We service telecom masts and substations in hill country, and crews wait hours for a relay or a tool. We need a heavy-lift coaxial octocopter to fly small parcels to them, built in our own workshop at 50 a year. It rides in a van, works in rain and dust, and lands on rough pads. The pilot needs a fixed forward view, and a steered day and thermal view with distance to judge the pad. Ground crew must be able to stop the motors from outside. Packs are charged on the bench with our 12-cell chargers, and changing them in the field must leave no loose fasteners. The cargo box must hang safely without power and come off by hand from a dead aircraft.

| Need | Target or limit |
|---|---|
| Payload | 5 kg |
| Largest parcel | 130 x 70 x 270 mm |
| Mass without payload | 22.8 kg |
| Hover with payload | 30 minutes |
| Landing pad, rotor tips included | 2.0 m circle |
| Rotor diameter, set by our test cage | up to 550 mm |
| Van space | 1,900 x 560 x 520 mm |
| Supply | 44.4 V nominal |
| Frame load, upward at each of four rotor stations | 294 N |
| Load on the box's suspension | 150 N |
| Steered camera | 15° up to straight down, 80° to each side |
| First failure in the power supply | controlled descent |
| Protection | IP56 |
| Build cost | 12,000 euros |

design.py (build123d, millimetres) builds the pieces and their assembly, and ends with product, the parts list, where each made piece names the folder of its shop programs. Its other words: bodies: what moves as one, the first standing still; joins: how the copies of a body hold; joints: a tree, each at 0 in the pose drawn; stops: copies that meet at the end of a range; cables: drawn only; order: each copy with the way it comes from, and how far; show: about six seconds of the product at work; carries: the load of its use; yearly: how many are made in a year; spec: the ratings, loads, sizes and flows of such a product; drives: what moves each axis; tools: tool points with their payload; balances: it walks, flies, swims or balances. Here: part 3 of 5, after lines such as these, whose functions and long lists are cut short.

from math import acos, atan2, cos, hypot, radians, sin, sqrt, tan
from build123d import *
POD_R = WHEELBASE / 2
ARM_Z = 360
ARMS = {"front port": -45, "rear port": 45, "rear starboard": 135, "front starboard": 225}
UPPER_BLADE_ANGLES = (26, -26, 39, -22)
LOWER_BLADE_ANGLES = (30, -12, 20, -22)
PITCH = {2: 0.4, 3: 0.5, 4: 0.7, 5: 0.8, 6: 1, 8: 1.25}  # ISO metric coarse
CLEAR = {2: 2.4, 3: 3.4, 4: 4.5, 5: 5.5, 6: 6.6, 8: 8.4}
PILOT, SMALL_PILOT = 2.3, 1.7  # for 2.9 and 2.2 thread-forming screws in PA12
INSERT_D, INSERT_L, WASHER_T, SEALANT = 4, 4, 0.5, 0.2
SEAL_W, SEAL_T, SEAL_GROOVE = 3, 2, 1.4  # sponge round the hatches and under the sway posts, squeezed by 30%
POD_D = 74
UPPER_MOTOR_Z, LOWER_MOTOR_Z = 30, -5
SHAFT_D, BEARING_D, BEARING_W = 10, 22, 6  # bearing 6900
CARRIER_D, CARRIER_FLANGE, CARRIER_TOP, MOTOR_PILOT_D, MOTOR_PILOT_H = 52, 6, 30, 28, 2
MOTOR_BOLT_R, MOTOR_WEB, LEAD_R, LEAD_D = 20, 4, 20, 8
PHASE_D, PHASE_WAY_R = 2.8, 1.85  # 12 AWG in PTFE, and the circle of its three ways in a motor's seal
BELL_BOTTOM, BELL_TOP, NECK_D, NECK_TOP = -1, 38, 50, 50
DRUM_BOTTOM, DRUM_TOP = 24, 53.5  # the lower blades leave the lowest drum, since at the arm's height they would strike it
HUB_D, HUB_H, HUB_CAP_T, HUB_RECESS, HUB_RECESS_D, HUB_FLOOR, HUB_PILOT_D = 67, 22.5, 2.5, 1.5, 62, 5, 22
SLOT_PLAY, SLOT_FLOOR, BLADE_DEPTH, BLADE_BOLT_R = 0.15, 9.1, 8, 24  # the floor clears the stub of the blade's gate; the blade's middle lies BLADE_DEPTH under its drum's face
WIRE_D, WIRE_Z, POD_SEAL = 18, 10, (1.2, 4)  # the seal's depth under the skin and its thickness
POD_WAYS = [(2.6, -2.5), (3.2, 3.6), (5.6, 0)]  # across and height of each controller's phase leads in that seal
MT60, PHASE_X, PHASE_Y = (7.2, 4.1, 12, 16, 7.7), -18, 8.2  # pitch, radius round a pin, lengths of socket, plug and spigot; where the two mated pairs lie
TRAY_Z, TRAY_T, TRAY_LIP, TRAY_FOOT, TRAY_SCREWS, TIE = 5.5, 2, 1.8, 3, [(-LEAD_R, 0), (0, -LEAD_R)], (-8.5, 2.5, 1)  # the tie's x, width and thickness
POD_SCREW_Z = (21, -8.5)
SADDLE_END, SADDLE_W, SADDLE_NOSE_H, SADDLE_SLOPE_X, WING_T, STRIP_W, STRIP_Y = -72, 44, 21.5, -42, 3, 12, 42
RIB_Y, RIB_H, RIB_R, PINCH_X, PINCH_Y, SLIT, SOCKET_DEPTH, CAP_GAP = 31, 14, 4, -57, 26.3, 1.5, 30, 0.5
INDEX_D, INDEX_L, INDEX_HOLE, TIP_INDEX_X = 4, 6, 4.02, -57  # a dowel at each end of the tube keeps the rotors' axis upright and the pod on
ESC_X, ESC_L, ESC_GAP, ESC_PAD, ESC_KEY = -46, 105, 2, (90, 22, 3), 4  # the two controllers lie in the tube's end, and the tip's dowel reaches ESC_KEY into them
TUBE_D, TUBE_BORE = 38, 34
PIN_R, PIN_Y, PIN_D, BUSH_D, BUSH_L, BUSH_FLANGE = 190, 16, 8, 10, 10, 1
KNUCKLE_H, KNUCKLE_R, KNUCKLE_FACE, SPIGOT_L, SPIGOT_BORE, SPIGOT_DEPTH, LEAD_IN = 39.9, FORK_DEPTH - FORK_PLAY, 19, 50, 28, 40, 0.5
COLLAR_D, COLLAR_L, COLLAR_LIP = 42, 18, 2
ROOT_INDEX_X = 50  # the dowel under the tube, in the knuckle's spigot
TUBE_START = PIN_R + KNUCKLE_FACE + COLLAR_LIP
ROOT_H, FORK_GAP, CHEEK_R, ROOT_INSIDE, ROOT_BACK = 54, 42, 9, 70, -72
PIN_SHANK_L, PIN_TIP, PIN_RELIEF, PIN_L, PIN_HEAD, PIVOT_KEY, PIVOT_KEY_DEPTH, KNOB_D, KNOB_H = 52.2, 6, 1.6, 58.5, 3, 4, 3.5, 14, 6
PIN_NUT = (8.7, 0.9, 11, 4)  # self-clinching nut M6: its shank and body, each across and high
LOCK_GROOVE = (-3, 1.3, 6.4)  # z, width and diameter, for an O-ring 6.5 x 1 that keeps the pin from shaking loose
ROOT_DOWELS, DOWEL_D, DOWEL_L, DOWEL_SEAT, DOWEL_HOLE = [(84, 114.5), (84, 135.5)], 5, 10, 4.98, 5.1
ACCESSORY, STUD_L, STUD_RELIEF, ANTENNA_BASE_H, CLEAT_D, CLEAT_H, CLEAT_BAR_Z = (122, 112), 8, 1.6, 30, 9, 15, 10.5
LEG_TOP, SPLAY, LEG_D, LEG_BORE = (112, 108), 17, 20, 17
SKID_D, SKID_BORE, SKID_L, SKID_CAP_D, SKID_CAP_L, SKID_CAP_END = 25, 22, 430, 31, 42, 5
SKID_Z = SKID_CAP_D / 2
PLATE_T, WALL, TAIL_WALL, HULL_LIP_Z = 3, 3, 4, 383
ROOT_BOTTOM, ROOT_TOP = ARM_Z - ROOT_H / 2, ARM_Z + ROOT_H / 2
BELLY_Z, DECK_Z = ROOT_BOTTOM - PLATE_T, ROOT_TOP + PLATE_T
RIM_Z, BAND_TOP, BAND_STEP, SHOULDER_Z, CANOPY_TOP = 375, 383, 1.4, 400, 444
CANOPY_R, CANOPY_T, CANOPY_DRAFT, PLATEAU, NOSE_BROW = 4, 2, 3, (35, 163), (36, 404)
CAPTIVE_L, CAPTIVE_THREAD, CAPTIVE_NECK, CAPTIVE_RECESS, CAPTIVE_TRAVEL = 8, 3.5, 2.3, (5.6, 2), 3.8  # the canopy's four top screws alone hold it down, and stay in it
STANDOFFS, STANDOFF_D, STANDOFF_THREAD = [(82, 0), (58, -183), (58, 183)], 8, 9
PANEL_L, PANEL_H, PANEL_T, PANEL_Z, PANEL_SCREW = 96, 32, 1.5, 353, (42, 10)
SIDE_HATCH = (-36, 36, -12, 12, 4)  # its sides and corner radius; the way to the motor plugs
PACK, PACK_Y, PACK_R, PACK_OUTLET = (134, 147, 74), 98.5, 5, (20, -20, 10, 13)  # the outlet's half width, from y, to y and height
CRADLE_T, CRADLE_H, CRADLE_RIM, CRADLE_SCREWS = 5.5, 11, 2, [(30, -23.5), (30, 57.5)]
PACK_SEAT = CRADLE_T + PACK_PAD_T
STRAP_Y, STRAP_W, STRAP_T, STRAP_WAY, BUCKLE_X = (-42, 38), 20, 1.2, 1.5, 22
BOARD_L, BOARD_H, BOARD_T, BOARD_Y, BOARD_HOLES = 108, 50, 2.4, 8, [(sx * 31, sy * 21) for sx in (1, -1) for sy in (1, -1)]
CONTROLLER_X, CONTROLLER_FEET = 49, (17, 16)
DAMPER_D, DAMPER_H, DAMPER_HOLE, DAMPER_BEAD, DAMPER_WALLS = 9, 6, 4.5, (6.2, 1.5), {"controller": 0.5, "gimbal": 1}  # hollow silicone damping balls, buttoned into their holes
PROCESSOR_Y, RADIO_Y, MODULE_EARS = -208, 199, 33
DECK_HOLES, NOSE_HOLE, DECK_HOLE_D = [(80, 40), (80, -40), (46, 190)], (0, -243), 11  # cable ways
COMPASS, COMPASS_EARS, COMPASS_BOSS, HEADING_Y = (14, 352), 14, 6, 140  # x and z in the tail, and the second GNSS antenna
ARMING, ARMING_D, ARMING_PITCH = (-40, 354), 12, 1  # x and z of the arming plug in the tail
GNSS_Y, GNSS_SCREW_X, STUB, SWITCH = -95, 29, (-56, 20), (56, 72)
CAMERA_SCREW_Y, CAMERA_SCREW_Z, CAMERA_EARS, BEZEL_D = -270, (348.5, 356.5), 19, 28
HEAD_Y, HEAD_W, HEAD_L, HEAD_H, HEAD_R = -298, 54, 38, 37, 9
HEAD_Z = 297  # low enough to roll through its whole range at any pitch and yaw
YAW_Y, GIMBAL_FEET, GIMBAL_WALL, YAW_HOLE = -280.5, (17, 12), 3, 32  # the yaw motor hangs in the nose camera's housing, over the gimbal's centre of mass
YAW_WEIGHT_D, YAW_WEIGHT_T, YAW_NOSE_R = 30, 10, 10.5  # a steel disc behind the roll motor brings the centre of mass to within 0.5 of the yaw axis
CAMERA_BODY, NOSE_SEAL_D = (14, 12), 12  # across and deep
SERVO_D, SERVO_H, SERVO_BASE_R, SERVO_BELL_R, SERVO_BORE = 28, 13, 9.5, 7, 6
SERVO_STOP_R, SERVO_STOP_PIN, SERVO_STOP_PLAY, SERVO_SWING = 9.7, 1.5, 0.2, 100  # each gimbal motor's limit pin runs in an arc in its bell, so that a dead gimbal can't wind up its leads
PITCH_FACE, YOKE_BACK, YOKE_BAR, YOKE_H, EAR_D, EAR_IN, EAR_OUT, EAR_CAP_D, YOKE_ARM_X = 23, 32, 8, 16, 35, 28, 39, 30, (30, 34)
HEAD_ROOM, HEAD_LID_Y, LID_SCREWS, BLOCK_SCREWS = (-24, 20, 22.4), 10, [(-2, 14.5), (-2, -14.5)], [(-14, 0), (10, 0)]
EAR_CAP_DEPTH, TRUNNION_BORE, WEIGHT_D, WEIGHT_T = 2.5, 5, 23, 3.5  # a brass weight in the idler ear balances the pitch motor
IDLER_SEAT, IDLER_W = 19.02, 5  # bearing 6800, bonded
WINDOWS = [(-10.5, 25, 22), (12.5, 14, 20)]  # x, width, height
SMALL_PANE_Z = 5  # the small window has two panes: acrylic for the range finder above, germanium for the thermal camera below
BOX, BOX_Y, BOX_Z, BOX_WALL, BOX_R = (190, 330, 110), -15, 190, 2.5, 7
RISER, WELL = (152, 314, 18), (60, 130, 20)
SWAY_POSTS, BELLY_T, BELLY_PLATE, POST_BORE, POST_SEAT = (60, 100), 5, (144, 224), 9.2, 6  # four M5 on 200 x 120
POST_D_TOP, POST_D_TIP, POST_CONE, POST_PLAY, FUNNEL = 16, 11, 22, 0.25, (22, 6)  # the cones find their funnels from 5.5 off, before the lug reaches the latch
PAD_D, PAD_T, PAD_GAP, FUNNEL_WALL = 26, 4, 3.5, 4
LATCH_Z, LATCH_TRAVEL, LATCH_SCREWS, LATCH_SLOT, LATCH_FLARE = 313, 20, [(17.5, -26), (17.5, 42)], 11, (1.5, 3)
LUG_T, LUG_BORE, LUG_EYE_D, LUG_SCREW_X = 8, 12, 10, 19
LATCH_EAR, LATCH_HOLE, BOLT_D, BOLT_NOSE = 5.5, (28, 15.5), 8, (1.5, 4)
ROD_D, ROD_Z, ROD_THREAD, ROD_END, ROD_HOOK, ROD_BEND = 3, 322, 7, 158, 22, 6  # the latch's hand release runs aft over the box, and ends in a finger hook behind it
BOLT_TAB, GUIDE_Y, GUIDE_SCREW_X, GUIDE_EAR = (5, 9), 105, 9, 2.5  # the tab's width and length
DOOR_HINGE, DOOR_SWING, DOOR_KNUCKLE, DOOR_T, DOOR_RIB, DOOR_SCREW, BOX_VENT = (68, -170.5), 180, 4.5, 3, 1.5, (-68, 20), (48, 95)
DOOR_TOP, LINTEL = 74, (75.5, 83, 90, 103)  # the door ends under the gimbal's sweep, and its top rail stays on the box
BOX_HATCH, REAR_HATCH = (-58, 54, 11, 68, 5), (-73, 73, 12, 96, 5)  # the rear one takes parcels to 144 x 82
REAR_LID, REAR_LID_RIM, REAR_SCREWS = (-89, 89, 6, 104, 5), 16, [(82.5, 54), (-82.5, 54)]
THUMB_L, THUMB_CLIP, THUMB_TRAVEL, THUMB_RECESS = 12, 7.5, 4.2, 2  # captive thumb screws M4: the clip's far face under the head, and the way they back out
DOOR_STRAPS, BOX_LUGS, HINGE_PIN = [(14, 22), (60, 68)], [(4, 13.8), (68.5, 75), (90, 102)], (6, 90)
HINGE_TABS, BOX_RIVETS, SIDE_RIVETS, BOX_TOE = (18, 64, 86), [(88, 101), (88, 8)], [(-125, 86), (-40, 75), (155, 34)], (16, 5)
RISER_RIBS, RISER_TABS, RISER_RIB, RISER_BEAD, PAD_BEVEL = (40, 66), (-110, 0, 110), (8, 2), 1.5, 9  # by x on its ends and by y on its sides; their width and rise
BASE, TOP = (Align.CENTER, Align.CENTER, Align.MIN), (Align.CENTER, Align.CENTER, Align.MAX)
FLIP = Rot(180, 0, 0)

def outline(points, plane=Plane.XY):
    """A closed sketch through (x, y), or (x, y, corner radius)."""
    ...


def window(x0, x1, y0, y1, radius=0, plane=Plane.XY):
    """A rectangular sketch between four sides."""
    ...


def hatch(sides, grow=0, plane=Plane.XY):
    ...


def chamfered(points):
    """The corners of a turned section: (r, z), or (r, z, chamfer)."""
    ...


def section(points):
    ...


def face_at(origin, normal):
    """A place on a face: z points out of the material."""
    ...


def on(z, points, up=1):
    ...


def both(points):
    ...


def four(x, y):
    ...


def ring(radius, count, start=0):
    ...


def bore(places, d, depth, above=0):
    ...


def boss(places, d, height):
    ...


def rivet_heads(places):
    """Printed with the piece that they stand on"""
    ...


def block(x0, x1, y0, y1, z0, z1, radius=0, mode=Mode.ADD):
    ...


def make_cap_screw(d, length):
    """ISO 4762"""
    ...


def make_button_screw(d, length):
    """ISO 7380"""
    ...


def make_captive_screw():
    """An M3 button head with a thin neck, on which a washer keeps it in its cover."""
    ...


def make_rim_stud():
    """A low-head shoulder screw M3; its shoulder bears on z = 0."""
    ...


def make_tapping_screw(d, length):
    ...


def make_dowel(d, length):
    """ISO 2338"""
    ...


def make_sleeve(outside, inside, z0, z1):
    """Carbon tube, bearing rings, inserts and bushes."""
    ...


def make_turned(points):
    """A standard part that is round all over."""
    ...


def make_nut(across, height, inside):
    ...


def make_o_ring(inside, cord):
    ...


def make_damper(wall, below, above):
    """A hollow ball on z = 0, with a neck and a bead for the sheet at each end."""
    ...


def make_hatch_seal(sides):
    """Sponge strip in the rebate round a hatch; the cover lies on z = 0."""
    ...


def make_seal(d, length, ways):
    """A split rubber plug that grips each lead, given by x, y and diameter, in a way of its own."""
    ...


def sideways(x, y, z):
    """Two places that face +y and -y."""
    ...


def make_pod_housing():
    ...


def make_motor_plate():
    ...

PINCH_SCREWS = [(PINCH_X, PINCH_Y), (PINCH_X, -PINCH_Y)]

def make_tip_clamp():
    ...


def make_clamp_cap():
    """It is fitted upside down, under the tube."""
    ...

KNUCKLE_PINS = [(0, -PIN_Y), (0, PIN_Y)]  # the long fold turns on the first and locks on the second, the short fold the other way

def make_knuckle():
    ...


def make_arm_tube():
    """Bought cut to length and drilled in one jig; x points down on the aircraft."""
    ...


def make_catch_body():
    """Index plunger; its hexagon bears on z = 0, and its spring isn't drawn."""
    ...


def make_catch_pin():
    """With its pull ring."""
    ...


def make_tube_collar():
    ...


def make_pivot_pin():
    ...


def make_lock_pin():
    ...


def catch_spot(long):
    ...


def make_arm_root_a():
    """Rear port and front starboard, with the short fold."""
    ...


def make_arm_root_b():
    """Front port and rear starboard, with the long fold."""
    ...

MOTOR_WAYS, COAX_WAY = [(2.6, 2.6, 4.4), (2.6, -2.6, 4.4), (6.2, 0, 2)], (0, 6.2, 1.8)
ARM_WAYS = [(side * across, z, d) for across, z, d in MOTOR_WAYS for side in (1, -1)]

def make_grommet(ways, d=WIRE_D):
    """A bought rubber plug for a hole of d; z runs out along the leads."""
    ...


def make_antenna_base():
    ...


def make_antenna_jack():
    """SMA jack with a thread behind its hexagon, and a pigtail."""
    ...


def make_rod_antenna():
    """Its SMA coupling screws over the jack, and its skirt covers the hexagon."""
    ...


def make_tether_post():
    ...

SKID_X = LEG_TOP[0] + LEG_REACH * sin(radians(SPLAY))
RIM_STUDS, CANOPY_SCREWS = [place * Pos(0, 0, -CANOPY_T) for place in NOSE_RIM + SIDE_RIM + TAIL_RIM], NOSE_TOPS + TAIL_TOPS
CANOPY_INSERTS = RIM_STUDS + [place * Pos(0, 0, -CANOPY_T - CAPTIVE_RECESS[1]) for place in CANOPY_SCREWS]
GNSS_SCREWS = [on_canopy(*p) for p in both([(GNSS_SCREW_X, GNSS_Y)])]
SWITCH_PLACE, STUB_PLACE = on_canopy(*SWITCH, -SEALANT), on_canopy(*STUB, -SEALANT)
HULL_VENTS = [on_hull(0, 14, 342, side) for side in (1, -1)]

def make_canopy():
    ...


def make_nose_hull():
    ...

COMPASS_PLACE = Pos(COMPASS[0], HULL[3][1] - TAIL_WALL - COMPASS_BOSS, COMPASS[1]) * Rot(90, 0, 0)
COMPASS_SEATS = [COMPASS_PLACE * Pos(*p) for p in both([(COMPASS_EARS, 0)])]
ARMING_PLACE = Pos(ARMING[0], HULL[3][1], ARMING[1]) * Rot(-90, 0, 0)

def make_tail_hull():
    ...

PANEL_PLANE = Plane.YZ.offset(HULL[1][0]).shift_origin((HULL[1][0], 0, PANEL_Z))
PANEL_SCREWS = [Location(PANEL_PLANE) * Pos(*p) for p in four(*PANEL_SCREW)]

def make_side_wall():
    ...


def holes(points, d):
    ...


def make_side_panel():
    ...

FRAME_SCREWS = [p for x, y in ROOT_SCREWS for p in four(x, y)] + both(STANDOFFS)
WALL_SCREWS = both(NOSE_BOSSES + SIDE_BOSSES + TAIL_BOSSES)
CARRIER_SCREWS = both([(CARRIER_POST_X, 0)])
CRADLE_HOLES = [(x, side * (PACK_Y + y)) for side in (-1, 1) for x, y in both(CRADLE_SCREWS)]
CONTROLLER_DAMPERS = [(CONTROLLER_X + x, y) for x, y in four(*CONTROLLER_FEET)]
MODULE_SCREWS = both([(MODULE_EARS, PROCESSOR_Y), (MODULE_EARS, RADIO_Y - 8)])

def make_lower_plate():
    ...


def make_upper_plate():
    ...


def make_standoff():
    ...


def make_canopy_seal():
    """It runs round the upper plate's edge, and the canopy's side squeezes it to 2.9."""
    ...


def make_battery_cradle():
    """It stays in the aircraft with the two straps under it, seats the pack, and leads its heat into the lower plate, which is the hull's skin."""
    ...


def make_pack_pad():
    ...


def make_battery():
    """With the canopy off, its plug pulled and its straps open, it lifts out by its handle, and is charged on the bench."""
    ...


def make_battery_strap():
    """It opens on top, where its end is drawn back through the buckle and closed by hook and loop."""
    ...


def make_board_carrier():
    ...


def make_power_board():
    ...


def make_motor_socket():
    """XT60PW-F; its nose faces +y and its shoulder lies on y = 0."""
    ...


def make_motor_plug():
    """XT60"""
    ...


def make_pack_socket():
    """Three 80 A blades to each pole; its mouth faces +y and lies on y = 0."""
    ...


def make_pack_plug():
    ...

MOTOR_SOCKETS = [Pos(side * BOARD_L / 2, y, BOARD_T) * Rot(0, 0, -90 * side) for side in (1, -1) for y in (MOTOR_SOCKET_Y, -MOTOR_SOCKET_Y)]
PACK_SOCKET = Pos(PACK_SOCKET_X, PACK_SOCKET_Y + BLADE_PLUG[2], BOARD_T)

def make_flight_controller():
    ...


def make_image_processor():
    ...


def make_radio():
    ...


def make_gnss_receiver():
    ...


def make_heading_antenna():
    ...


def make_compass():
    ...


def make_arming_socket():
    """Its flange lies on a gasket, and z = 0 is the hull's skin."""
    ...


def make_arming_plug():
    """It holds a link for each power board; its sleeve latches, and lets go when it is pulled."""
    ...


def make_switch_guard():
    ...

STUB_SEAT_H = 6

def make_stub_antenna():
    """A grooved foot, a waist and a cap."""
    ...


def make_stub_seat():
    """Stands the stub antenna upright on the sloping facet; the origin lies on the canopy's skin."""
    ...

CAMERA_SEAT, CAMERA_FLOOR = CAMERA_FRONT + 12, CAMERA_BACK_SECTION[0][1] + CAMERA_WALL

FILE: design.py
def make_nose_camera():
    """It looks along +z; its ears lie on z = 0."""
    half, depth = CAMERA_BODY[0] / 2, CAMERA_BODY[1]
    with BuildPart() as camera:
        block(-CAMERA_EARS - 3, CAMERA_EARS + 3, -4, 4, -2, 0, 2)
        block(-half, half, -half, half, -depth, 0, 2)
        revolve(section([(0, 0), (6, 0), (6, 2), (7, 2), (7, 7.5, 0.8), (4, 7.5), (4, 6.5), (0, 6.5)]), Axis.Z)
        bore(on(0, both([(CAMERA_EARS, 0)])), 2.4, 2)
    return camera.part


SERVO_BASE_HOLES, SERVO_BELL_HOLES = ring(SERVO_BASE_R, 3, 90), ring(SERVO_BELL_R, 3, 90)
SERVO_FLOOR = 8.5


def make_gimbal_stator():
    with BuildPart() as stator:
        revolve(section([(SERVO_BORE / 2, 0), (SERVO_D / 2, 0), (SERVO_D / 2, 4), (11, 4), (11, SERVO_FLOOR), (SERVO_BORE / 2, SERVO_FLOOR)]), Axis.Z)
        boss(on(SERVO_FLOOR, [(SERVO_STOP_R, 0)]), SERVO_STOP_PIN, SERVO_STOP_PIN)
        bore(on(0, SERVO_BASE_HOLES, -1), 2, 3.8)
    return stator.part


def make_gimbal_rotor():
    with BuildPart() as rotor:
        revolve(section([(11.03, 4.3), (SERVO_D / 2, 4.3), (SERVO_D / 2, SERVO_H, 0.5), (SERVO_BORE / 2, SERVO_H), (SERVO_BORE / 2, SERVO_FLOOR), (11.03, SERVO_FLOOR)]), Axis.Z)
        with BuildSketch(Plane.XY.offset(SERVO_FLOOR)):
            SlotArc(CenterArc((0, 0), SERVO_STOP_R, -SERVO_SWING, 2 * SERVO_SWING, mode=Mode.PRIVATE), SERVO_STOP_PIN + 2 * SERVO_STOP_PLAY)
        extrude(amount=SERVO_STOP_PIN + SERVO_STOP_PLAY, mode=Mode.SUBTRACT)
        bore(on(SERVO_H, SERVO_BELL_HOLES), 2, 3.8)
    return rotor.part


# The three motors, about the middle of the head; z runs from the stator's back to the rotor's face.
HEAD = Pos(0, HEAD_Y, HEAD_Z)

GIMBAL_PLATE_Z = CAMERA_FLOOR + DAMPER_H
YAW_MOTOR = Pos(0, YAW_Y - HEAD_Y, GIMBAL_PLATE_Z - HEAD_Z) * Rot(0, 180, 0)
ROLL_MOTOR = Pos(0, YOKE_BACK + SERVO_H, 0) * Rot(90, 0, 0)
PITCH_MOTOR = Pos(PITCH_FACE + SERVO_H, 0, 0) * Rot(0, -90, 0)


def base_screws(motor):
    """Where the heads bear, a wall's thickness behind the stator."""
    return [motor * Pos(x, y, -GIMBAL_WALL) * FLIP for x, y in SERVO_BASE_HOLES]


def bell_screws(motor):
    return [motor * Pos(x, y, SERVO_H + GIMBAL_WALL) for x, y in SERVO_BELL_HOLES]


def make_gimbal_plate():
    with BuildPart() as plate:
        with BuildSketch():
            RectangleRounded(2 * GIMBAL_FEET[0] + DAMPER_D, 2 * GIMBAL_FEET[1] + DAMPER_D, DAMPER_D / 2)
            holes(four(*GIMBAL_FEET), DAMPER_HOLE)
            holes(SERVO_BASE_HOLES, CLEAR[2])
            holes([(0, 0)], LEAD_D)
        extrude(amount=GIMBAL_WALL)
    return plate.part


YAW_ARM_TOP = GIMBAL_PLATE_Z - SERVO_H - 1  # it swings 2.5 under the hull
YAW_CABLE_Z = YAW_ARM_TOP - GIMBAL_WALL - 3.5


def make_yaw_arm():
    """From the yaw motor back over the head and down to the roll motor, with a tunnel for the leads."""
    y0, top, yaw, half = YOKE_BACK + SERVO_H, YAW_ARM_TOP - HEAD_Z, YAW_Y - HEAD_Y, SERVO_D / 2
    back, root, rotor = y0 + GIMBAL_WALL, yaw + YAW_NOSE_R, YAW_MOTOR * Pos(0, 0, SERVO_H)
    with BuildPart() as arm:
        extrude(outline([(-YAW_NOSE_R, yaw), (YAW_NOSE_R, yaw), (half, root), (half, back), (-half, back), (-half, root)], Plane.XY.offset(top)), -GIMBAL_WALL)
        boss([rotor], 2 * YAW_NOSE_R, GIMBAL_WALL + 1)
        extrude(outline([(-half, top), (-half, -half, 12), (half, -half, 12), (half, top)], Plane.XZ.offset(-y0)), -GIMBAL_WALL)
        extrude(outline([(y0, half + 1.5), (y0, top - GIMBAL_WALL), (root, top - GIMBAL_WALL), (y0 - 6, half + 1.5)], Plane.YZ), half, both=True)
        block(-3.5, 3.5, root, back, YAW_CABLE_Z - HEAD_Z - 3, top - GIMBAL_WALL, mode=Mode.SUBTRACT)
        bore(base_screws(ROLL_MOTOR), CLEAR[2], GIMBAL_WALL)
        bore(bell_screws(YAW_MOTOR), CLEAR[2], GIMBAL_WALL)
        bore(bell_screws(YAW_MOTOR), 4.4, 0, above=2)
        bore([ROLL_MOTOR, rotor * FLIP], SERVO_BORE, GIMBAL_WALL + 1)
    return arm.part


YAW_WEIGHT_SECTION = [(LEAD_D / 2, 0, 0.5), (YAW_WEIGHT_D / 2, 0, 0.5), (YAW_WEIGHT_D / 2, YAW_WEIGHT_T, 0.5), (LEAD_D / 2, YAW_WEIGHT_T, 0.5)]


def make_yaw_weight():
    """The roll motor's three screws hold it, and the leads pass through it in a sleeve."""
    with BuildPart() as weight:
        revolve(section(YAW_WEIGHT_SECTION), Axis.Z)
        bore(on(YAW_WEIGHT_T, SERVO_BASE_HOLES), CLEAR[2], YAW_WEIGHT_T)
    return weight.part


def along_x(points):
    """A half section (x, radius) to turn about the pitch axis."""
    return outline(chamfered(points))


YOKE_FRONT = YOKE_BACK - YOKE_BAR
YOKE_CABLE_Y = YOKE_FRONT + 2.5
IDLER_SCREWS = [face_at((-YOKE_ARM_X[1], YOKE_BACK - YOKE_BAR / 2, z), (-1, 0, 0)) for z in (5, -5)]
EAR_CAP_SECTION = [(0, EAR_CAP_DEPTH), (13.05, EAR_CAP_DEPTH), (13.05, 0, 0.2), (EAR_CAP_D / 2, 0, 0.2), (EAR_CAP_D / 2, 3.7, 0.8), (0, 3.7)]
TRUNNION_SECTION = [(TRUNNION_BORE / 2, -3, 0.4), (9.45, -3, 0.3), (9.45, -1), (11.5, -1), (11.5, 0), (6.25, 0), (6.25, 1), (5.005, 1), (5.005, 6, 0.4), (TRUNNION_BORE / 2, 6, 0.4)]


def ear(side):
    """A round housing on the pitch axis, with its arm back to the yoke's bar."""
    revolve(along_x([(side * x, r, *c) for x, r, *c in ((EAR_IN, 0), (EAR_IN, EAR_D / 2, 0.8), (EAR_OUT, EAR_D / 2, 1.5), (EAR_OUT, 12.9), (EAR_OUT + 1.5, 12.9), (EAR_OUT + 1.5, 11.7), (EAR_OUT, 11.7), (EAR_OUT, 0))]), Axis.X)
    block(side * YOKE_ARM_X[0], side * YOKE_ARM_X[1], 0, YOKE_BACK, -YOKE_H / 2, YOKE_H / 2)
    bore([face_at((side * YOKE_ARM_X[1], YOKE_CABLE_Y, 0), (side, 0, 0))], 4, 5)  # cable way


def make_roll_yoke():
    with BuildPart() as yoke:
        block(-YOKE_ARM_X[0], YOKE_ARM_X[0], YOKE_FRONT, YOKE_BACK, -YOKE_H / 2, YOKE_H / 2)
        boss([ROLL_MOTOR * Pos(0, 0, SERVO_H)], SERVO_D - 2, YOKE_BAR)
        ear(1)
        bore([face_at((EAR_IN, 0, 0), (-1, 0, 0))], SERVO_D + 1.4, PITCH_FACE + SERVO_H - EAR_IN)
        bore([ROLL_MOTOR * Pos(0, 0, SERVO_H + YOKE_BAR)], 19.5, YOKE_BAR - GIMBAL_WALL)
        block(-YOKE_ARM_X[0], YOKE_ARM_X[0], YOKE_FRONT, YOKE_FRONT + 4.5, -2, 2, mode=Mode.SUBTRACT)
        bore(base_screws(PITCH_MOTOR) + bell_screws(ROLL_MOTOR), CLEAR[2], GIMBAL_WALL)
        bore([ROLL_MOTOR * Pos(0, 0, SERVO_H + GIMBAL_WALL)], SERVO_BORE, GIMBAL_WALL)
        bore([face_at((YOKE_ARM_X[1] + 1, EAR_D / 2, 0), (0, 1, 0))], 4, 5)
        bore(IDLER_SCREWS, SMALL_PILOT, 11)
    return yoke.part


def make_idler_arm():
    with BuildPart() as arm:
        ear(-1)
        mouth = [face_at((-EAR_IN, 0, 0), (1, 0, 0))]
        bore(mouth, IDLER_SEAT, IDLER_W)
        bore(mouth, 17, EAR_OUT - EAR_IN)
        bore([face_at((-EAR_OUT, 0, 0), (-1, 0, 0))], 23.4, 4.5)
        bore([face_at((-EAR_OUT + 2.5, EAR_D / 2, 0), (0, 1, 0))], 3.4, 8)
        bore(IDLER_SCREWS, 2.5, YOKE_ARM_X[1] - YOKE_ARM_X[0])
    return arm.part


def make_ear_cap():
    with BuildPart() as cap:
        revolve(section(EAR_CAP_SECTION), Axis.Z)
    return cap.part


WEIGHT_SECTION = [(0, 0), (WEIGHT_D / 2, 0, 0.3), (WEIGHT_D / 2, WEIGHT_T, 0.3), (0, WEIGHT_T)]


def make_balance_weight():
    with BuildPart() as weight:
        revolve(section(WEIGHT_SECTION), Axis.Z)
    return weight.part


def make_trunnion():
    with BuildPart() as trunnion:
        revolve(section(TRUNNION_SECTION), Axis.Z)
    return trunnion.part


def head_form(x0, x1):
    extrude(window(-HEAD_L / 2, HEAD_L / 2, -HEAD_H / 2, HEAD_H / 2, HEAD_R, Plane.YZ.offset(x0)), x1 - x0)


def behind(y, points):
    return [face_at((x, y, z), (0, 1, 0)) for x, z in points]


PANE_Y, PANE_T = -HEAD_L / 2 + 3, 1
PANES = [(WINDOWS[0][0], 0, *WINDOWS[0][1:]), *[(WINDOWS[1][0], z, WINDOWS[1][1], 2 * SMALL_PANE_Z) for z in (SMALL_PANE_Z, -SMALL_PANE_Z)]]  # x, z, width, height


def make_camera_head():
    x0, x1, high = HEAD_ROOM
    with BuildPart() as head:
        head_form(-HEAD_W / 2, HEAD_W / 2)
        chamfer(head.faces().sort_by(Axis.X)[0].edges() + head.faces().sort_by(Axis.X)[-1].edges(), 1.5)
        block(x0, x1, PANE_Y + 1.5, HEAD_L, -high / 2, high / 2, mode=Mode.SUBTRACT)
        block(x0, x1, HEAD_LID_Y, HEAD_L, -HEAD_H, HEAD_H, mode=Mode.SUBTRACT)
        for x, w, h in WINDOWS:
            extrude(window(x - w / 2, x + w / 2, -h / 2, h / 2, 3, Plane.XZ.offset(-PANE_Y)), 4, mode=Mode.SUBTRACT)
        for x, z, w, h in PANES:
            extrude(window(x - w / 2 + 1.3, x + w / 2 - 1.3, z - h / 2 + 1.3, z + h / 2 - 1.3, 2, Plane.XZ.offset(-PANE_Y)), -2, mode=Mode.SUBTRACT)
        bore([face_at((HEAD_W / 2, 0, 0), (1, 0, 0))], SERVO_D + 0.6, HEAD_W / 2 - PITCH_FACE)
        bore(bell_screws(PITCH_MOTOR), CLEAR[2], GIMBAL_WALL)
        idler = [face_at((-HEAD_W / 2, 0, 0), (-1, 0, 0))]
        bore(idler, 23.4, 1)
        bore(idler, 19.2, 3)
        bore(behind(HEAD_LID_Y, LID_SCREWS), SMALL_PILOT, 8)
    return head.part


def make_head_lid():
    with BuildPart() as lid:
        head_form(HEAD_ROOM[0] + 0.3, HEAD_ROOM[1] - 0.3)
        split(bisect_by=Plane.XZ.offset(-HEAD_LID_Y), keep=Keep.BOTTOM)
        for spots, head, shank in ((LID_SCREWS, 4.6, 2.5), (BLOCK_SCREWS, 4.4, CLEAR[2])):
            bore(behind(HEAD_LID_Y + GIMBAL_WALL, spots), head, 0, above=HEAD_L / 2)
            bore(behind(HEAD_LID_Y + GIMBAL_WALL, spots), shank, GIMBAL_WALL)
    return lid.part


def pane(width, height):
    with BuildPart() as glass:
        with BuildSketch():
            RectangleRounded(width - 0.4, height - 0.4, 2.8)
        extrude(amount=PANE_T)
    return glass.part


def make_camera_window():
    return pane(*PANES[0][2:])


def make_ranger_window():
    return pane(*PANES[1][2:])


def make_sensor_block():
    with BuildPart() as unit:
        block(HEAD_ROOM[0] + 2, HEAD_ROOM[1] - 3, -9, HEAD_LID_Y, -11, 11)
        boss([face_at((WINDOWS[0][0], -9, 0), (0, -1, 0))], 17, 6)
        bore([face_at((WINDOWS[0][0], -15, 0), (0, -1, 0))], 11, 1.5)
        boss([face_at((x, -9, z), (0, -1, 0)) for x, z, *_ in PANES[1:]], 7, 6)
        bore(behind(HEAD_LID_Y, BLOCK_SCREWS), 2, 4)
    return unit.part


# ================================================================ cargo box and belly mount
BOX_PLACE = Pos(0, BOX_Y, BOX_Z)
BOX_FRONT, BOX_TOP = -BOX[1] / 2, BOX[2] + RISER[2]
WELL_FLOOR = BOX_TOP - WELL[2]
BELLY_FACE = BELLY_Z - BELLY_T
POST_L = BELLY_FACE - BOX_Z - BOX_TOP - PAD_GAP
POST_TIP = -POST_L - PAD_GAP - POST_CONE
SWAY_POST_SECTION = [(CLEAR[5] / 2, 0), (PAD_D / 2, 0, 0.4), (PAD_D / 2, -POST_L, 0.4), (POST_D_TOP / 2, -POST_L), (POST_D_TOP / 2, -POST_L - PAD_GAP),
                     (POST_D_TIP / 2, POST_TIP), (POST_BORE / 2, POST_TIP), (POST_BORE / 2, -POST_SEAT), (CLEAR[5] / 2, -POST_SEAT)]
LUG_FOOT, LUG_EYE = 4, LATCH_Z - BOX_Z - WELL_FLOOR - (LUG_EYE_D - BOLT_D) / 2  # the top of the eye hangs on the bolt
BOX_FACE, BOX_BACK = Plane.XZ.offset(-BOX_FRONT), Plane((0, -BOX_FRONT, 0), x_dir=(-1, 0, 0), z_dir=(0, 1, 0))


def front(x, z, proud=0):
    return face_at((x, BOX_FRONT - proud, z), (0, -1, 0))


THUMB_SEATS = [front(*DOOR_SCREW), *[Location(BOX_BACK) * Pos(*p) for p in REAR_SCREWS]]  # on the box's skin


def post_socket(grow=0):
    """A funnel, then the cone in which a sway post stands; z = 0 is the riser's top."""
    (mouth, depth), taper = FUNNEL, (POST_D_TOP - POST_D_TIP) / 2 / POST_CONE
    throat, floor = POST_D_TOP / 2 + POST_PLAY + grow, POST_CONE + 1 + grow
    return make_turned([(0, 0), (mouth / 2 + grow, 0), (throat - taper * depth, -depth), (throat - taper * floor, -floor), (0, -floor)])


def make_cargo_box():
    w, l, h = BOX
    hx, hy = DOOR_HINGE
    rail, band, pad, top = LINTEL
    stop = 2 * hy - (BOX_FRONT - DOOR_T - DOOR_RIB)  # the open door's ribs lie on the corner post
    sockets = on(BOX_TOP, [(x, y - BOX_Y) for x, y in four(*SWAY_POSTS)])
    with BuildPart(mode=Mode.PRIVATE) as cups:
        for place in sockets:
            add(place * post_socket(FUNNEL_WALL))
    cones = [place * post_socket() for place in sockets]
    with BuildPart() as box:
        Box(w, l, h, align=BASE)
        fillet(box.edges(), BOX_R)
        block(-RISER[0] / 2, RISER[0] / 2, -RISER[1] / 2, RISER[1] / 2, h, BOX_TOP, 6)
        chamfer(box.faces().sort_by(Axis.Z)[-1].edges(), 2)
        (rib_w, rise), riser_x, riser_y = RISER_RIB, RISER[0] / 2, RISER[1] / 2
        block(-riser_x - RISER_BEAD, riser_x + RISER_BEAD, -riser_y - RISER_BEAD / 2, riser_y + RISER_BEAD / 2, h - 1, h + RISER_BEAD, 6)
        for x, _ in both([(x, 0) for x in RISER_RIBS]):
            block(x - rib_w / 2, x + rib_w / 2, -riser_y - rise, riser_y + rise, h - 1, BOX_TOP - 2, 1)
        for y in RISER_TABS:
            block(-riser_x - rise, riser_x + rise, y - 2 * rib_w, y + 2 * rib_w, h - 1, h + RISER[2] / 2, 1)
        block(-WELL[0] / 2, WELL[0] / 2, -40, WELL[1] - 40, WELL_FLOOR, BOX_TOP, 6, mode=Mode.SUBTRACT)
        extrude(outline([(81, BOX_FRONT + 2), (81, BOX_FRONT - 1), (85, stop), (w / 2, stop, 4), (w / 2, BOX_FRONT + BOX_R)], Plane.XY.offset(2)), h - 5)
        rivet_heads([face_at((x, stop, z), (0, -1, 0)) for x, z in BOX_RIVETS])
        for side in (1, -1):
            rivet_heads([face_at((side * w / 2, y, z), (side, 0, 0)) for y, z in SIDE_RIVETS])
            for y0, y1, z0, z1 in ((-45, 15, 18, 70), (95, 150, 22, 74)):
                extrude(window(y0, y1, z0, z1, 3, Plane.YZ.offset(side * w / 2)), side * 2.5)
            for y in (-130, 0, 130):
                block(side * 76, side * 90, y - 14, y + 14, -3, 2, 3)
        boss(on(-3, [(BOX_TOE[0], BOX_FRONT + BOX_R)]), 2 * BOX_TOE[1], 5)
        extrude(window(-47, 57, rail, band, 0, BOX_FACE), DOOR_T + DOOR_RIB)
        extrude(window(-47, 60, band, top, 0, BOX_FACE), DOOR_RIB)
        extrude(window(-88, -47, rail, pad, 3, BOX_FACE), 2 * DOOR_T)
        with BuildPart(mode=Mode.PRIVATE) as room:
            with Locations((0, 0, BOX_WALL)):
                Box(w - 2 * BOX_WALL, l - 2 * BOX_WALL, h - 2 * BOX_WALL, align=BASE)
            fillet(room.edges(), BOX_R - BOX_WALL)
            block(BOX_WALL - RISER[0] / 2, RISER[0] / 2 - BOX_WALL, BOX_WALL - RISER[1] / 2, RISER[1] / 2 - BOX_WALL, h - BOX_WALL, BOX_TOP - 3, 4)
            block(-WELL[0] / 2 - 3, WELL[0] / 2 + 3, -43, WELL[1] - 37, WELL_FLOOR - 4, BOX_TOP, 9, mode=Mode.SUBTRACT)
        add(room.part, mode=Mode.SUBTRACT)
        for y in (-7, 4):  # roof ribs under the lug
            block(1 - w / 2, w / 2 - 1, y, y + 3, WELL_FLOOR - 12, WELL_FLOOR - 2)
        boss(on(WELL_FLOOR - 10, both([(LUG_SCREW_X, 0)])), 11, 8)
        bore(on(WELL_FLOOR, both([(LUG_SCREW_X, 0)])), 5, 8)
        add(cups.part)
        add(cones, mode=Mode.SUBTRACT)
        for sides, plane in ((BOX_HATCH, BOX_FACE), (REAR_HATCH, BOX_BACK)):
            extrude(hatch(sides, SEAL_W + 1.5, plane), -2 * BOX_WALL)
            extrude(hatch(sides, 0, plane), -2 * BOX_WALL, mode=Mode.SUBTRACT)
            extrude(hatch(sides, SEAL_W, plane), -SEAL_GROOVE, mode=Mode.SUBTRACT)
        block(-w / 2 + 4, -62, BOX_FRONT + 2, BOX_FRONT + 11, 1.5, 45)  # stiles behind the thumb screws
        for x, z in REAR_SCREWS:
            block(x - 6.5, x + 6.5, -BOX_FRONT - 11, -BOX_FRONT - 2, z - 20, z + 20)
        bore(THUMB_SEATS, 5, THUMB_RECESS + 7.5)
        bore(THUMB_SEATS, 7.5, THUMB_RECESS)
        bore([front(*BOX_VENT, DOOR_RIB)], 10.3, BOX_WALL + DOOR_RIB + 1)
        for z0, z1 in BOX_LUGS:
            lug = [(hx + side * DOOR_KNUCKLE, *rest) for side, *rest in ((-1, BOX_FRONT + 2), (-1, hy - DOOR_KNUCKLE, 4), (1, hy - DOOR_KNUCKLE, 4), (1, BOX_FRONT + 2))]
            extrude(outline(lug, Plane.XY.offset(z0)), z1 - z0)
        for z in HINGE_TABS:
            extrude(window(hx + DOOR_KNUCKLE + 1, 82, z - 3.5, z + 3.5, 1, BOX_FACE), 0.7)
        bore(on(h, [DOOR_HINGE]), 4.3, h - HINGE_PIN[0])
    return box.part


def thumb_holes(seats):
    """Through a cover 6 thick; the pocket behind takes the screw's clip as it backs out."""
    bore([seat * FLIP for seat in seats], CLEAR[4], 2 * DOOR_T)
    bore([seat * FLIP for seat in seats], 7, THUMB_TRAVEL + 2 * DOOR_T - THUMB_CLIP + 0.6)


def make_box_door():
    hx, hy = DOOR_HINGE
    skin = BOX_FRONT - DOOR_T
    with BuildPart() as door:
        extrude(window(-63, 60, 7, DOOR_TOP, 3, BOX_FACE), DOOR_T)
        extrude(outline([(-88, DOOR_TOP, 4), (-88, 4 + PAD_BEVEL, 4), (PAD_BEVEL - 88, 4, 4), (-47, 4, 4), (-47, DOOR_TOP, 4)], BOX_FACE), 2 * DOOR_T)
        chamfer(door.faces().sort_by(Axis.Y)[0].edges(), 1.2)
        block(-48, 57, skin - DOOR_RIB, skin, 7, 14)
        extrude(hatch(BOX_HATCH, -0.8, BOX_FACE), -DOOR_T)  # twice as thick within the hatch
        boss(on(DOOR_STRAPS[0][1], [DOOR_HINGE]), 2 * DOOR_KNUCKLE - 1, DOOR_STRAPS[1][0] - DOOR_STRAPS[0][1])
        block(58, hx, skin - DOOR_RIB, BOX_FRONT - 1.5, DOOR_STRAPS[0][1], DOOR_STRAPS[1][0])
        for z0, z1 in DOOR_STRAPS:
            extrude(outline([(50, skin + 1), (56, hy - DOOR_KNUCKLE), (hx, hy - DOOR_KNUCKLE), (hx, hy + DOOR_KNUCKLE), (58, hy + DOOR_KNUCKLE)], Plane.XY.offset(z0)), z1 - z0)
            boss(on(z0, [DOOR_HINGE]), 2 * DOOR_KNUCKLE, z1 - z0)
        bore(on(BOX[2], [DOOR_HINGE]), 4.4, BOX[2])
        thumb_holes(THUMB_SEATS[:1])
    return door.part


def make_box_lid():
    """The box's back; its rim stiffens it against the seal and guides it in."""
    with BuildPart() as lid:
        extrude(hatch(REAR_LID, 0, BOX_BACK), DOOR_T)
        chamfer(lid.faces().sort_by(Axis.Y)[-1].edges(), 1.2)
        extrude(hatch(REAR_HATCH, -0.4, BOX_BACK), -REAR_LID_RIM)
        chamfer(lid.faces().sort_by(Axis.Y)[0].edges(), 1)
        extrude(hatch(REAR_HATCH, -0.4 - BOX_WALL, BOX_BACK), -REAR_LID_RIM, mode=Mode.SUBTRACT)
        for x, z in REAR_SCREWS:
            extrude(window(x - 6.5 - 14 * (x > 0), x + 6.5 + 14 * (x < 0), z - 16, z + 16, 4, BOX_BACK), 2 * DOOR_T)
        thumb_holes(THUMB_SEATS[1:])
    return lid.part


def make_thumb_screw():
    """Knurled, with a groove for the clip that keeps it in its cover."""
    groove = (THUMB_CLIP + 0.05, THUMB_CLIP - 0.6)
    return make_turned([(0, -THUMB_L), (2, -THUMB_L, 0.4), (2, -groove[0]), (1.15, -groove[0]), (1.15, -groove[1]), (2, -groove[1]), (2, 0), (6, 0), (6, 3.5, 0.6), (0, 3.5)])


GUIDE_SCREWS = both([(GUIDE_SCREW_X, GUIDE_Y)])


def make_belly_plate():
    with BuildPart() as plate:
        with BuildSketch():
            RectangleRounded(*BELLY_PLATE, 12)
            holes(four(*SWAY_POSTS), CLEAR[5])
            holes(both(LATCH_SCREWS), 4)  # M4
            holes(GUIDE_SCREWS, 3)  # M3
            holes([LATCH_HOLE], LEAD_D)
            with Locations((0, 76), (0, -70)):
                RectangleRounded(84, 44, 10, mode=Mode.SUBTRACT)
            with Locations((50, 0), (-50, 0)):
                RectangleRounded(26, 90, 10, mode=Mode.SUBTRACT)
        extrude(amount=BELLY_T)
    return plate.part


def make_sway_post():
    with BuildPart() as post:
        revolve(section(SWAY_POST_SECTION), Axis.Z)
    return post.part


LUG_PLAN = [(-25, 0), (25, 0), (25, LUG_FOOT), (9, LUG_FOOT, 3.5), (9, LUG_EYE + 9, 8), (-9, LUG_EYE + 9, 8), (-9, LUG_FOOT, 3.5), (-25, LUG_FOOT)]
LUG_SCREWS = [face_at((x, LUG_FOOT, 0), (0, 1, 0)) for x in (LUG_SCREW_X, -LUG_SCREW_X)]


def make_cargo_lug():
    """Its eye runs along z; y is up on the aircraft."""
    with BuildPart() as lug:
        extrude(outline(LUG_PLAN), LUG_T / 2, both=True)
        bore(on(LUG_T / 2, [(0, LUG_EYE)]), LUG_BORE, LUG_T)
        bore(LUG_SCREWS, CLEAR[4], LUG_FOOT)
    return lug.part


BOLT_Y = (BOX_Y - 13, BOX_Y + 22)


def make_latch_case():
    with BuildPart() as case:
        block(-12, 12, BOX_Y - 17, 52, LATCH_Z - 7, BELLY_FACE, 2)
        for _, y in LATCH_SCREWS:
            block(-22, 22, y - 5, y + 5, BELLY_FACE - LATCH_EAR, BELLY_FACE, 2)
        (flare, rise), half = LATCH_FLARE, LATCH_SLOT / 2
        wall = [(half + flare, -7), (half, rise - 7), (half, 9.5)]
        slot = [(BOX_Y + side * y, LATCH_Z + z) for side, row in ((1, wall), (-1, wall[::-1])) for y, z in row]
        extrude(outline(slot, Plane.YZ), 12, both=True, mode=Mode.SUBTRACT)
        bore([face_at((0, BOLT_Y[0], LATCH_Z), (0, -1, 0))], BOLT_D + 0.06, BOLT_Y[1] - BOLT_Y[0] + LATCH_TRAVEL)
        bore(on(BELLY_FACE, both(LATCH_SCREWS)), CLEAR[4], LATCH_EAR)
        block(-BOLT_TAB[0] / 2 - 0.05, BOLT_TAB[0] / 2 + 0.05, BOLT_Y[1] - BOLT_TAB[1], BOLT_Y[1] + LATCH_TRAVEL, LATCH_Z, BELLY_FACE, mode=Mode.SUBTRACT)
        bore([face_at((0, BOLT_Y[1], ROD_Z), (0, -1, 0))], ROD_D + 0.3, ROD_END)
    return case.part


def make_latch_bolt():
    """Its spring shuts it, and its tapered nose draws the lug up against the pads. The actuator pulls it open through lost motion, and so does the release rod in its tab."""
    (taper, nose), length, (width, tab) = BOLT_NOSE, BOLT_Y[1] - BOLT_Y[0], BOLT_TAB
    with BuildPart() as bolt:
        revolve(section([(0, 0), (BOLT_D / 2, 0), (BOLT_D / 2, length - nose), (BOLT_D / 2 - taper, length), (0, length)]), Axis.Z)
        block(-width / 2, width / 2, 0, BELLY_FACE - LATCH_Z - 0.5, 0, tab)
        bore(on(0, [(0, ROD_Z - LATCH_Z)], -1), ROD_D, tab)
    return bolt.part


ROD_START = BOLT_Y[1] - ROD_THREAD
ROD_L = ROD_END - ROD_START


def make_release_rod():
    """A pull of 30 N opens the latch under a full box, with or without power."""
    with BuildPart() as rod:
        with BuildLine(Plane.YZ) as path:
            FilletPolyline((0, 0), (ROD_L, 0), (ROD_L, -ROD_HOOK), radius=ROD_BEND)
        with BuildSketch(Plane.XZ):
            Circle(ROD_D / 2)
        sweep(path=path.line)
    return rod.part


def make_rod_guide():
    """A saddle under the belly plate, whose face is z = 0."""
    way_w, depth = ROD_D + 0.5, BELLY_FACE - ROD_Z + ROD_D / 2 + 0.25
    with BuildPart() as guide:
        block(-GUIDE_SCREW_X - 4.5, GUIDE_SCREW_X + 4.5, -4.5, 4.5, -GUIDE_EAR, 0, 2)
        block(-4.5, 4.5, -4.5, 4.5, -depth - 1.25, 0)
        block(-way_w / 2, way_w / 2, -4.5, 4.5, -depth, 0, mode=Mode.SUBTRACT)
        bore(on(0, both([(GUIDE_SCREW_X, 0)])), CLEAR[3], GUIDE_EAR)
    return guide.part


# ================================================================ where everything stands
def spin(angle):
    return Rot(0, 0, angle)


def lift(z):
    return Pos(0, 0, z)


def each(places, inner):
    return [place * other for place in places for other in inner]


ARM_PLACES = [spin(angle) * lift(ARM_Z) for angle in ARMS.values()]
PORT, FRONT, LONG = (1, 1, -1, -1), (True, False, False, True), (True, False, True, False)
PODS = each(ARM_PLACES, [Pos(POD_R, 0, 0)])
MOTORS = each(PODS, [lift(UPPER_MOTOR_Z), lift(LOWER_MOTOR_Z) * FLIP])  # upper, lower, upper, lower ...
UPPER_ROTORS = [Pos(pod.position) * lift(UPPER_MOTOR_Z) * spin(angle) for pod, angle in zip(PODS, UPPER_BLADE_ANGLES)]
LOWER_ROTORS = [Pos(pod.position) * lift(LOWER_MOTOR_Z) * spin(angle) * FLIP for pod, angle in zip(PODS, LOWER_BLADE_ANGLES)]
ROTORS = [rotor for pair in zip(UPPER_ROTORS, LOWER_ROTORS) for rotor in pair]
SENSE = (1, -1, -1, 1, 1, -1, -1, 1)  # seen from above; neighbours and the two of a pod turn opposite ways
HUBS = each(UPPER_ROTORS, [lift(NECK_TOP)])
DRUM_FACES = [face for drum, bell in zip(HUBS, LOWER_ROTORS) for face in (drum * lift(HUB_H - HUB_RECESS), bell * lift(DRUM_TOP))]
UPRIGHT_SLOTS = [face * lift(-BLADE_DEPTH) * Rot(180 * (m % 2), 0, 0) for m, face in enumerate(DRUM_FACES)]
CCW_BLADES, CW_BLADES = (each([slot for slot, sense in zip(UPRIGHT_SLOTS, SENSE) if sense == hand], [spin(0), spin(180)]) for hand in (1, -1))
BEARINGS = each(MOTORS, [lift(CARRIER_TOP - BEARING_W), lift(-MOTOR_PILOT_H)])
PHASE_PLUGS = each(PODS, [Pos(PHASE_X, side * PHASE_Y, TRAY_Z) for side in (1, -1)])
POD_SCREWS = [each(PODS, sideways(0, STRIP_Y, z)) for z in POD_SCREW_Z]
KNUCKLES = [arm * Pos(PIN_R, 0, 0) * Rot(0 if k % 2 else 180, 0, 0) for k, arm in enumerate(ARM_PLACES)]
PIVOTS, LOCKS = ([Pos(*tuple((knuckle * Pos(*KNUCKLE_PINS[long != pivot])).position)[:2], ROOT_TOP) for knuckle, long in zip(KNUCKLES, LONG)] for pivot in (True, False))
PIN_NUTS = [Pos(*tuple(pin.position)[:2], ROOT_BOTTOM) * FLIP for pair in zip(PIVOTS, LOCKS) for pin in pair]
ARM_SEALS = each(ARM_PLACES, [Pos(PIN_R + ROOT_BACK, 0, 0) * Rot(0, 90, 0)])
CORNERS = [(side, -1 if front else 1) for side, front in zip(PORT, FRONT)]
CATCHES = [Pos(sx * catch_spot(long)[0], sy * catch_spot(long)[1], ROOT_BOTTOM) for (sx, sy), long in zip(CORNERS, LONG)]
DOWELS = [Pos(sx * x, sy * y, z) for sx, sy in CORNERS for z in (BELLY_Z, DECK_Z - DOWEL_L) for x, y in ROOT_DOWELS]
ACCESSORIES = [Pos(sx * ACCESSORY[0], sy * ACCESSORY[1], ROOT_TOP) for sx, sy in CORNERS]
LEGS = [Pos(sx * LEG_TOP[0], sy * LEG_TOP[1], ROOT_BOTTOM) * Rot(0, -sx * SPLAY, 0) for sx, sy in CORNERS]
SKIDS = [Pos(side * SKID_X, 0, SKID_Z) for side in (1, -1)]
SKID_CAPS = each(SKIDS, [spin(angle) * Pos(0, SKID_L / 2, 0) * Rot(90, 0, 0) for angle in (0, 180)])
CRADLES = [spin(angle) * Pos(0, PACK_Y, ROOT_BOTTOM) for angle in (180, 0)]
BOARDS = [spin(angle) * Pos(0, -BOARD_Y, ARM_Z) * Rot(90, 0, 0) for angle in (0, 180)]
PANELS = [spin(angle) for angle in (0, 180)]
SERVOS = each([HEAD], [YAW_MOTOR, ROLL_MOTOR, PITCH_MOTOR])
IDLER = HEAD * Rot(0, -90, 0)  # z runs out along the starboard trunnion
SWAY_PLACES = [Pos(x, y, BELLY_FACE) for x, y in four(*SWAY_POSTS)]
LUG_SEATS = each([BOX_PLACE], on(WELL_FLOOR, both([(LUG_SCREW_X, 0)])))
THUMB_SCREWS = each(each([BOX_PLACE], THUMB_SEATS), [lift(2 * DOOR_T)])
PANE_PLACES = [HEAD * Pos(x, PANE_Y, z) * Rot(90, 0, 0) for x, z, *_ in PANES]
LOCK_TURNS, THUMB_TURNS = round(360 * (PIN_L - ROOT_H + PIN_NUT[1]) / PITCH[PIN_TIP]), round(360 * THUMB_TRAVEL / PITCH[4])
CAPTIVE_TURNS = round(360 * CAPTIVE_TRAVEL / PITCH[3])

if __name__ == "__main__":
    m2x6, m3x6, m4x10, screw29, screw22 = make_cap_screw(2, 6), make_button_screw(3, 6), make_button_screw(4, 10), make_tapping_screw(2.9, 9.5), make_tapping_screw(2.2, 9.5)
    m4_insert = make_sleeve(5, 4, -6, 0)

    def copies(places, piece):
        return [place * piece for place in places]

    assembly = Compound(children=[
        lift(BELLY_Z) * make_lower_plate(),  # Lower plate-1
        lift(ROOT_TOP) * make_upper_plate(),  # Upper plate-1
        *copies(each([spin(0), spin(180)], [lift(ARM_Z)]), make_arm_root_a()),  # Arm root A
        *copies(each([spin(0), spin(180)], [lift(ARM_Z)]), make_arm_root_b()),  # Arm root B
        *copies(DOWELS, make_dowel(DOWEL_D, DOWEL_L)),  # Root dowel
        *copies(PIN_NUTS, make_turned([(PIN_TIP / 2, -PIN_NUT[1]), (PIN_NUT[0] / 2, -PIN_NUT[1]), (PIN_NUT[0] / 2, 0), (PIN_NUT[2] / 2, 0), (PIN_NUT[2] / 2, PIN_NUT[3]), (PIN_TIP / 2, PIN_NUT[3])])),  # Pin nut
        *copies(CATCHES, make_catch_body()),  # Catch body
        *copies(CATCHES, make_catch_pin()),  # Catch pin

        *copies([Pos(x, y, ROOT_BOTTOM) for x, y in both(STANDOFFS)], make_standoff()),  # Standoff
        *copies(on(DECK_Z, both(DECK_HOLES) + [NOSE_HOLE]), make_turned([(4.5, -PLATE_T - 1), (6, -PLATE_T - 1, 0.5), (6, -PLATE_T), (DECK_HOLE_D / 2, -PLATE_T), (DECK_HOLE_D / 2, 0), (6.8, 0), (6.8, 1), (4.5, 1)])),  # Deck grommet
        Pos(*LATCH_HOLE, BELLY_FACE - 1) * make_sleeve(LEAD_D, 6, 0, BELLY_T + PLATE_T + 2),  # Lead sleeve-1
        *copies(on(BELLY_Z, FRAME_SCREWS, -1), m4x10),  # Lower frame screw
        *copies(on(DECK_Z, FRAME_SCREWS), m4x10),  # Upper frame screw
        *copies(on(ROOT_BOTTOM, four(*SWAY_POSTS)), make_turned([(2.5, -0.9), (3.2, -0.9), (3.2, 0), (4.35, 0), (4.35, 2), (2.5, 2)])),  # Clinch nut
        Pos() * make_nose_hull(),  # Nose hull-1
        Pos() * make_tail_hull(),  # Tail hull-1
        *copies(PANELS, make_side_wall()),  # Side wall
        *copies(on(BELLY_Z, WALL_SCREWS, -1), screw29),  # Hull screw
        *copies(each(PANELS, [Location(PANEL_PLANE)]), make_hatch_seal(SIDE_HATCH)),  # Panel seal
        *copies(each(PANELS, [Location(PANEL_PLANE)]), make_side_panel()),  # Side panel
        *copies(each(each(PANELS, PANEL_SCREWS), [lift(PANEL_T)]), screw29),  # Panel screw
        *copies(HULL_VENTS, make_turned([(0, -WALL), (2, -WALL), (2, 0), (3.2, 0), (3.2, 1.8, 0.8), (0, 1.8)])),  # Hull vent
        *copies(CANOPY_INSERTS, make_sleeve(INSERT_D, 3, -INSERT_L, 0)),  # Canopy insert
        lift(ROOT_TOP) * make_canopy_seal(),  # Canopy seal-1
        Pos() * make_canopy(),  # Canopy-1
        *copies(GNSS_SCREWS, make_sleeve(6, 3, 0, 1.2 * WASHER_T)),  # Sealing washer
        *copies(CANOPY_SCREWS, make_sleeve(6, CAPTIVE_NECK, 0, 1.2 * WASHER_T)),  # Retaining washer
        *copies(RIM_STUDS, make_rim_stud()),  # Rim stud
        *copies(each(CANOPY_SCREWS, [lift(WASHER_T)]), make_captive_screw()),  # Canopy screw
        Pos(0, GNSS_Y, CANOPY_TOP - CANOPY_T) * make_gnss_receiver(),  # GNSS receiver-1
        *copies(each(GNSS_SCREWS, [lift(WASHER_T)]), m3x6),  # GNSS screw
        Pos(0, HEADING_Y, CANOPY_TOP - CANOPY_T) * make_heading_antenna(),  # Heading antenna-1
        COMPASS_PLACE * make_compass(),  # Compass-1
        *copies(each(COMPASS_SEATS, [lift(2)]), screw22),  # Compass screw
        ARMING_PLACE * make_arming_socket(),  # Arming socket-1
        ARMING_PLACE * make_arming_plug(),  # Arming plug-1
        ARMING_PLACE * make_sleeve(ARMING_D + 5, ARMING_D, 0, 1.2),  # Socket gasket-1
        ARMING_PLACE * lift(-TAIL_WALL - 4) * make_nut(16, 4, ARMING_D),  # Socket nut-1
        SWITCH_PLACE * make_switch_guard(),  # Switch guard-1
        SWITCH_PLACE * make_turned([(0, -9), (4, -9), (4, 2.5), (6, 2.5), (6, 4.5), (3.5, 4.5), (3.5, 8, 1), (0, 8)]),  # Stop switch-1
        SWITCH_PLACE * lift(-SEALANT - CANOPY_T - 4) * make_nut(13, 4, 8),  # Switch nut-1
        Pos(STUB_PLACE.position) * make_stub_seat(),  # Stub seat-1
        Pos(STUB_PLACE.position) * lift(STUB_SEAT_H) * make_stub_antenna(),  # Stub antenna-1
        *copies(CRADLES, make_battery_cradle()),  # Battery cradle
        *copies(on(BELLY_Z, CRADLE_HOLES, -1), make_button_screw(4, 8)),  # Cradle screw
        *copies(each(CRADLES, [lift(CRADLE_T)]), make_pack_pad()),  # Pack pad
        *copies(each(CRADLES, [lift(PACK_SEAT)]), make_battery()),  # Battery
        *copies(each(CRADLES, [Pos(0, y, 0) for y in STRAP_Y]), make_battery_strap()),  # Battery strap
        lift(ARM_Z) * make_board_carrier(),  # Board carrier-1
        *copies(on(BELLY_Z, CARRIER_SCREWS, -1) + on(DECK_Z, CARRIER_SCREWS), screw29),  # Carrier screw
        *copies(BOARDS, make_power_board()),  # Power board
        *copies(each(BOARDS, MOTOR_SOCKETS), make_motor_socket()),  # Motor socket
        *copies(each(BOARDS, MOTOR_SOCKETS), make_motor_plug()),  # Motor plug
        *copies(each(BOARDS, [PACK_SOCKET]), make_pack_socket()),  # Pack socket
        *copies(each(BOARDS, [PACK_SOCKET]), make_pack_plug()),  # Pack plug
        *copies(each(BOARDS, on(BOARD_T, BOARD_HOLES)), screw29),  # Board screw
        *copies(on(DECK_Z, CONTROLLER_DAMPERS), make_damper(DAMPER_WALLS["controller"], PLATE_T, 3)),  # Rubber mount
        Pos(CONTROLLER_X, 0, DECK_Z + DAMPER_H) * make_flight_controller(),  # Flight controller-1
        Pos(0, PROCESSOR_Y, DECK_Z) * make_image_processor(),  # Image processor-1
        Pos(0, RADIO_Y, DECK_Z) * make_radio(),  # Radio-1
        *copies(on(DECK_Z + 3, MODULE_SCREWS), m3x6),  # Module screw
        ACCESSORIES[2] * make_antenna_base(),  # Antenna base-1
        ACCESSORIES[2] * lift(ANTENNA_BASE_H) * make_antenna_jack(),  # Antenna jack-1
        ACCESSORIES[2] * lift(ANTENNA_BASE_H) * make_rod_antenna(),  # Rod antenna-1
        ACCESSORIES[1] * make_tether_post(),  # Tether post-1
        ACCESSORIES[1] * Pos(4.5, 0, CLEAT_BAR_Z) * Rot(0, -90, 0) * make_sleeve(4, 0, 0, 24),  # Tether bar-1
        *copies(ACCESSORIES[::3], make_button_screw(6, 8)),  # Blanking screw
        *copies([ARM_SEALS[k] for k in (0, 1, 3)], make_grommet(ARM_WAYS)),  # Arm seal
        ARM_SEALS[2] * make_grommet([*ARM_WAYS, COAX_WAY]),  # Antenna arm seal-1
        *copies(KNUCKLES, make_knuckle()),  # Knuckle
        *copies(each(KNUCKLES, [Pos(-KNUCKLE_R, 0, 0) * Rot(0, 90, 0)]), make_grommet([(0, 0, WIRE_D - 3)])),  # Arm grommet
        *copies(each(KNUCKLES, on(KNUCKLE_H / 2, KNUCKLE_PINS) + on(-KNUCKLE_H / 2, KNUCKLE_PINS, -1)),
                make_turned([(4.02, BUSH_FLANGE - BUSH_L), (BUSH_D / 2, BUSH_FLANGE - BUSH_L, 0.3), (BUSH_D / 2, 0), (7.5, 0), (7.5, BUSH_FLANGE, 0.3), (4.02, BUSH_FLANGE)])),  # Hinge bush
        *copies(PIVOTS, make_pivot_pin()),  # Pivot pin
        *copies(LOCKS, make_lock_pin()),  # Lock pin
        *copies(each(LOCKS, [lift(LOCK_GROOVE[0])]), make_o_ring(6.5, 1)),  # Lock ring
        *copies(each(ARM_PLACES, [Pos(TUBE_START - COLLAR_LIP, 0, 0) * Rot(0, 90, 0)]), make_tube_collar()),  # Tube collar
        *copies(each(ARM_PLACES, [Pos(TUBE_START, 0, 0) * Rot(0, 90, 0)]), make_arm_tube()),  # Arm tube
        *copies(each(ARM_PLACES, [Pos(PIN_R + ROOT_INDEX_X, 0, -TUBE_D / 2)]), make_dowel(INDEX_D, INDEX_L)),  # Tube dowel
        *copies(each(PODS, [Pos(TIP_INDEX_X, 0, TUBE_BORE / 2 - ESC_KEY)]), make_dowel(INDEX_D, INDEX_L + ESC_KEY)),  # Tip dowel
        *copies(PODS, make_tip_clamp()),  # Tip clamp
        *copies(each(PODS, [FLIP]), make_clamp_cap()),  # Clamp cap
        *copies(each(PODS, on(RIB_H / 2, PINCH_SCREWS)), make_cap_screw(4, 14)),  # Pinch screw
        *copies(PODS, make_pod_housing()),  # Pod housing
        *copies(each(PODS, [Pos(POD_SEAL[0] - POD_D / 2, 0, WIRE_Z) * Rot(0, 90, 0)]), make_seal(WIRE_D, POD_SEAL[1], [(-z, y, PHASE_D) for y, z in both(POD_WAYS)])),  # Pod seal
        *copies(MOTORS[::2], make_motor_plate()),  # Motor plate
        *copies(POD_SCREWS[0], make_button_screw(4, 14)),  # Plate screw
        *copies(POD_SCREWS[1], m4x10),  # Pod screw
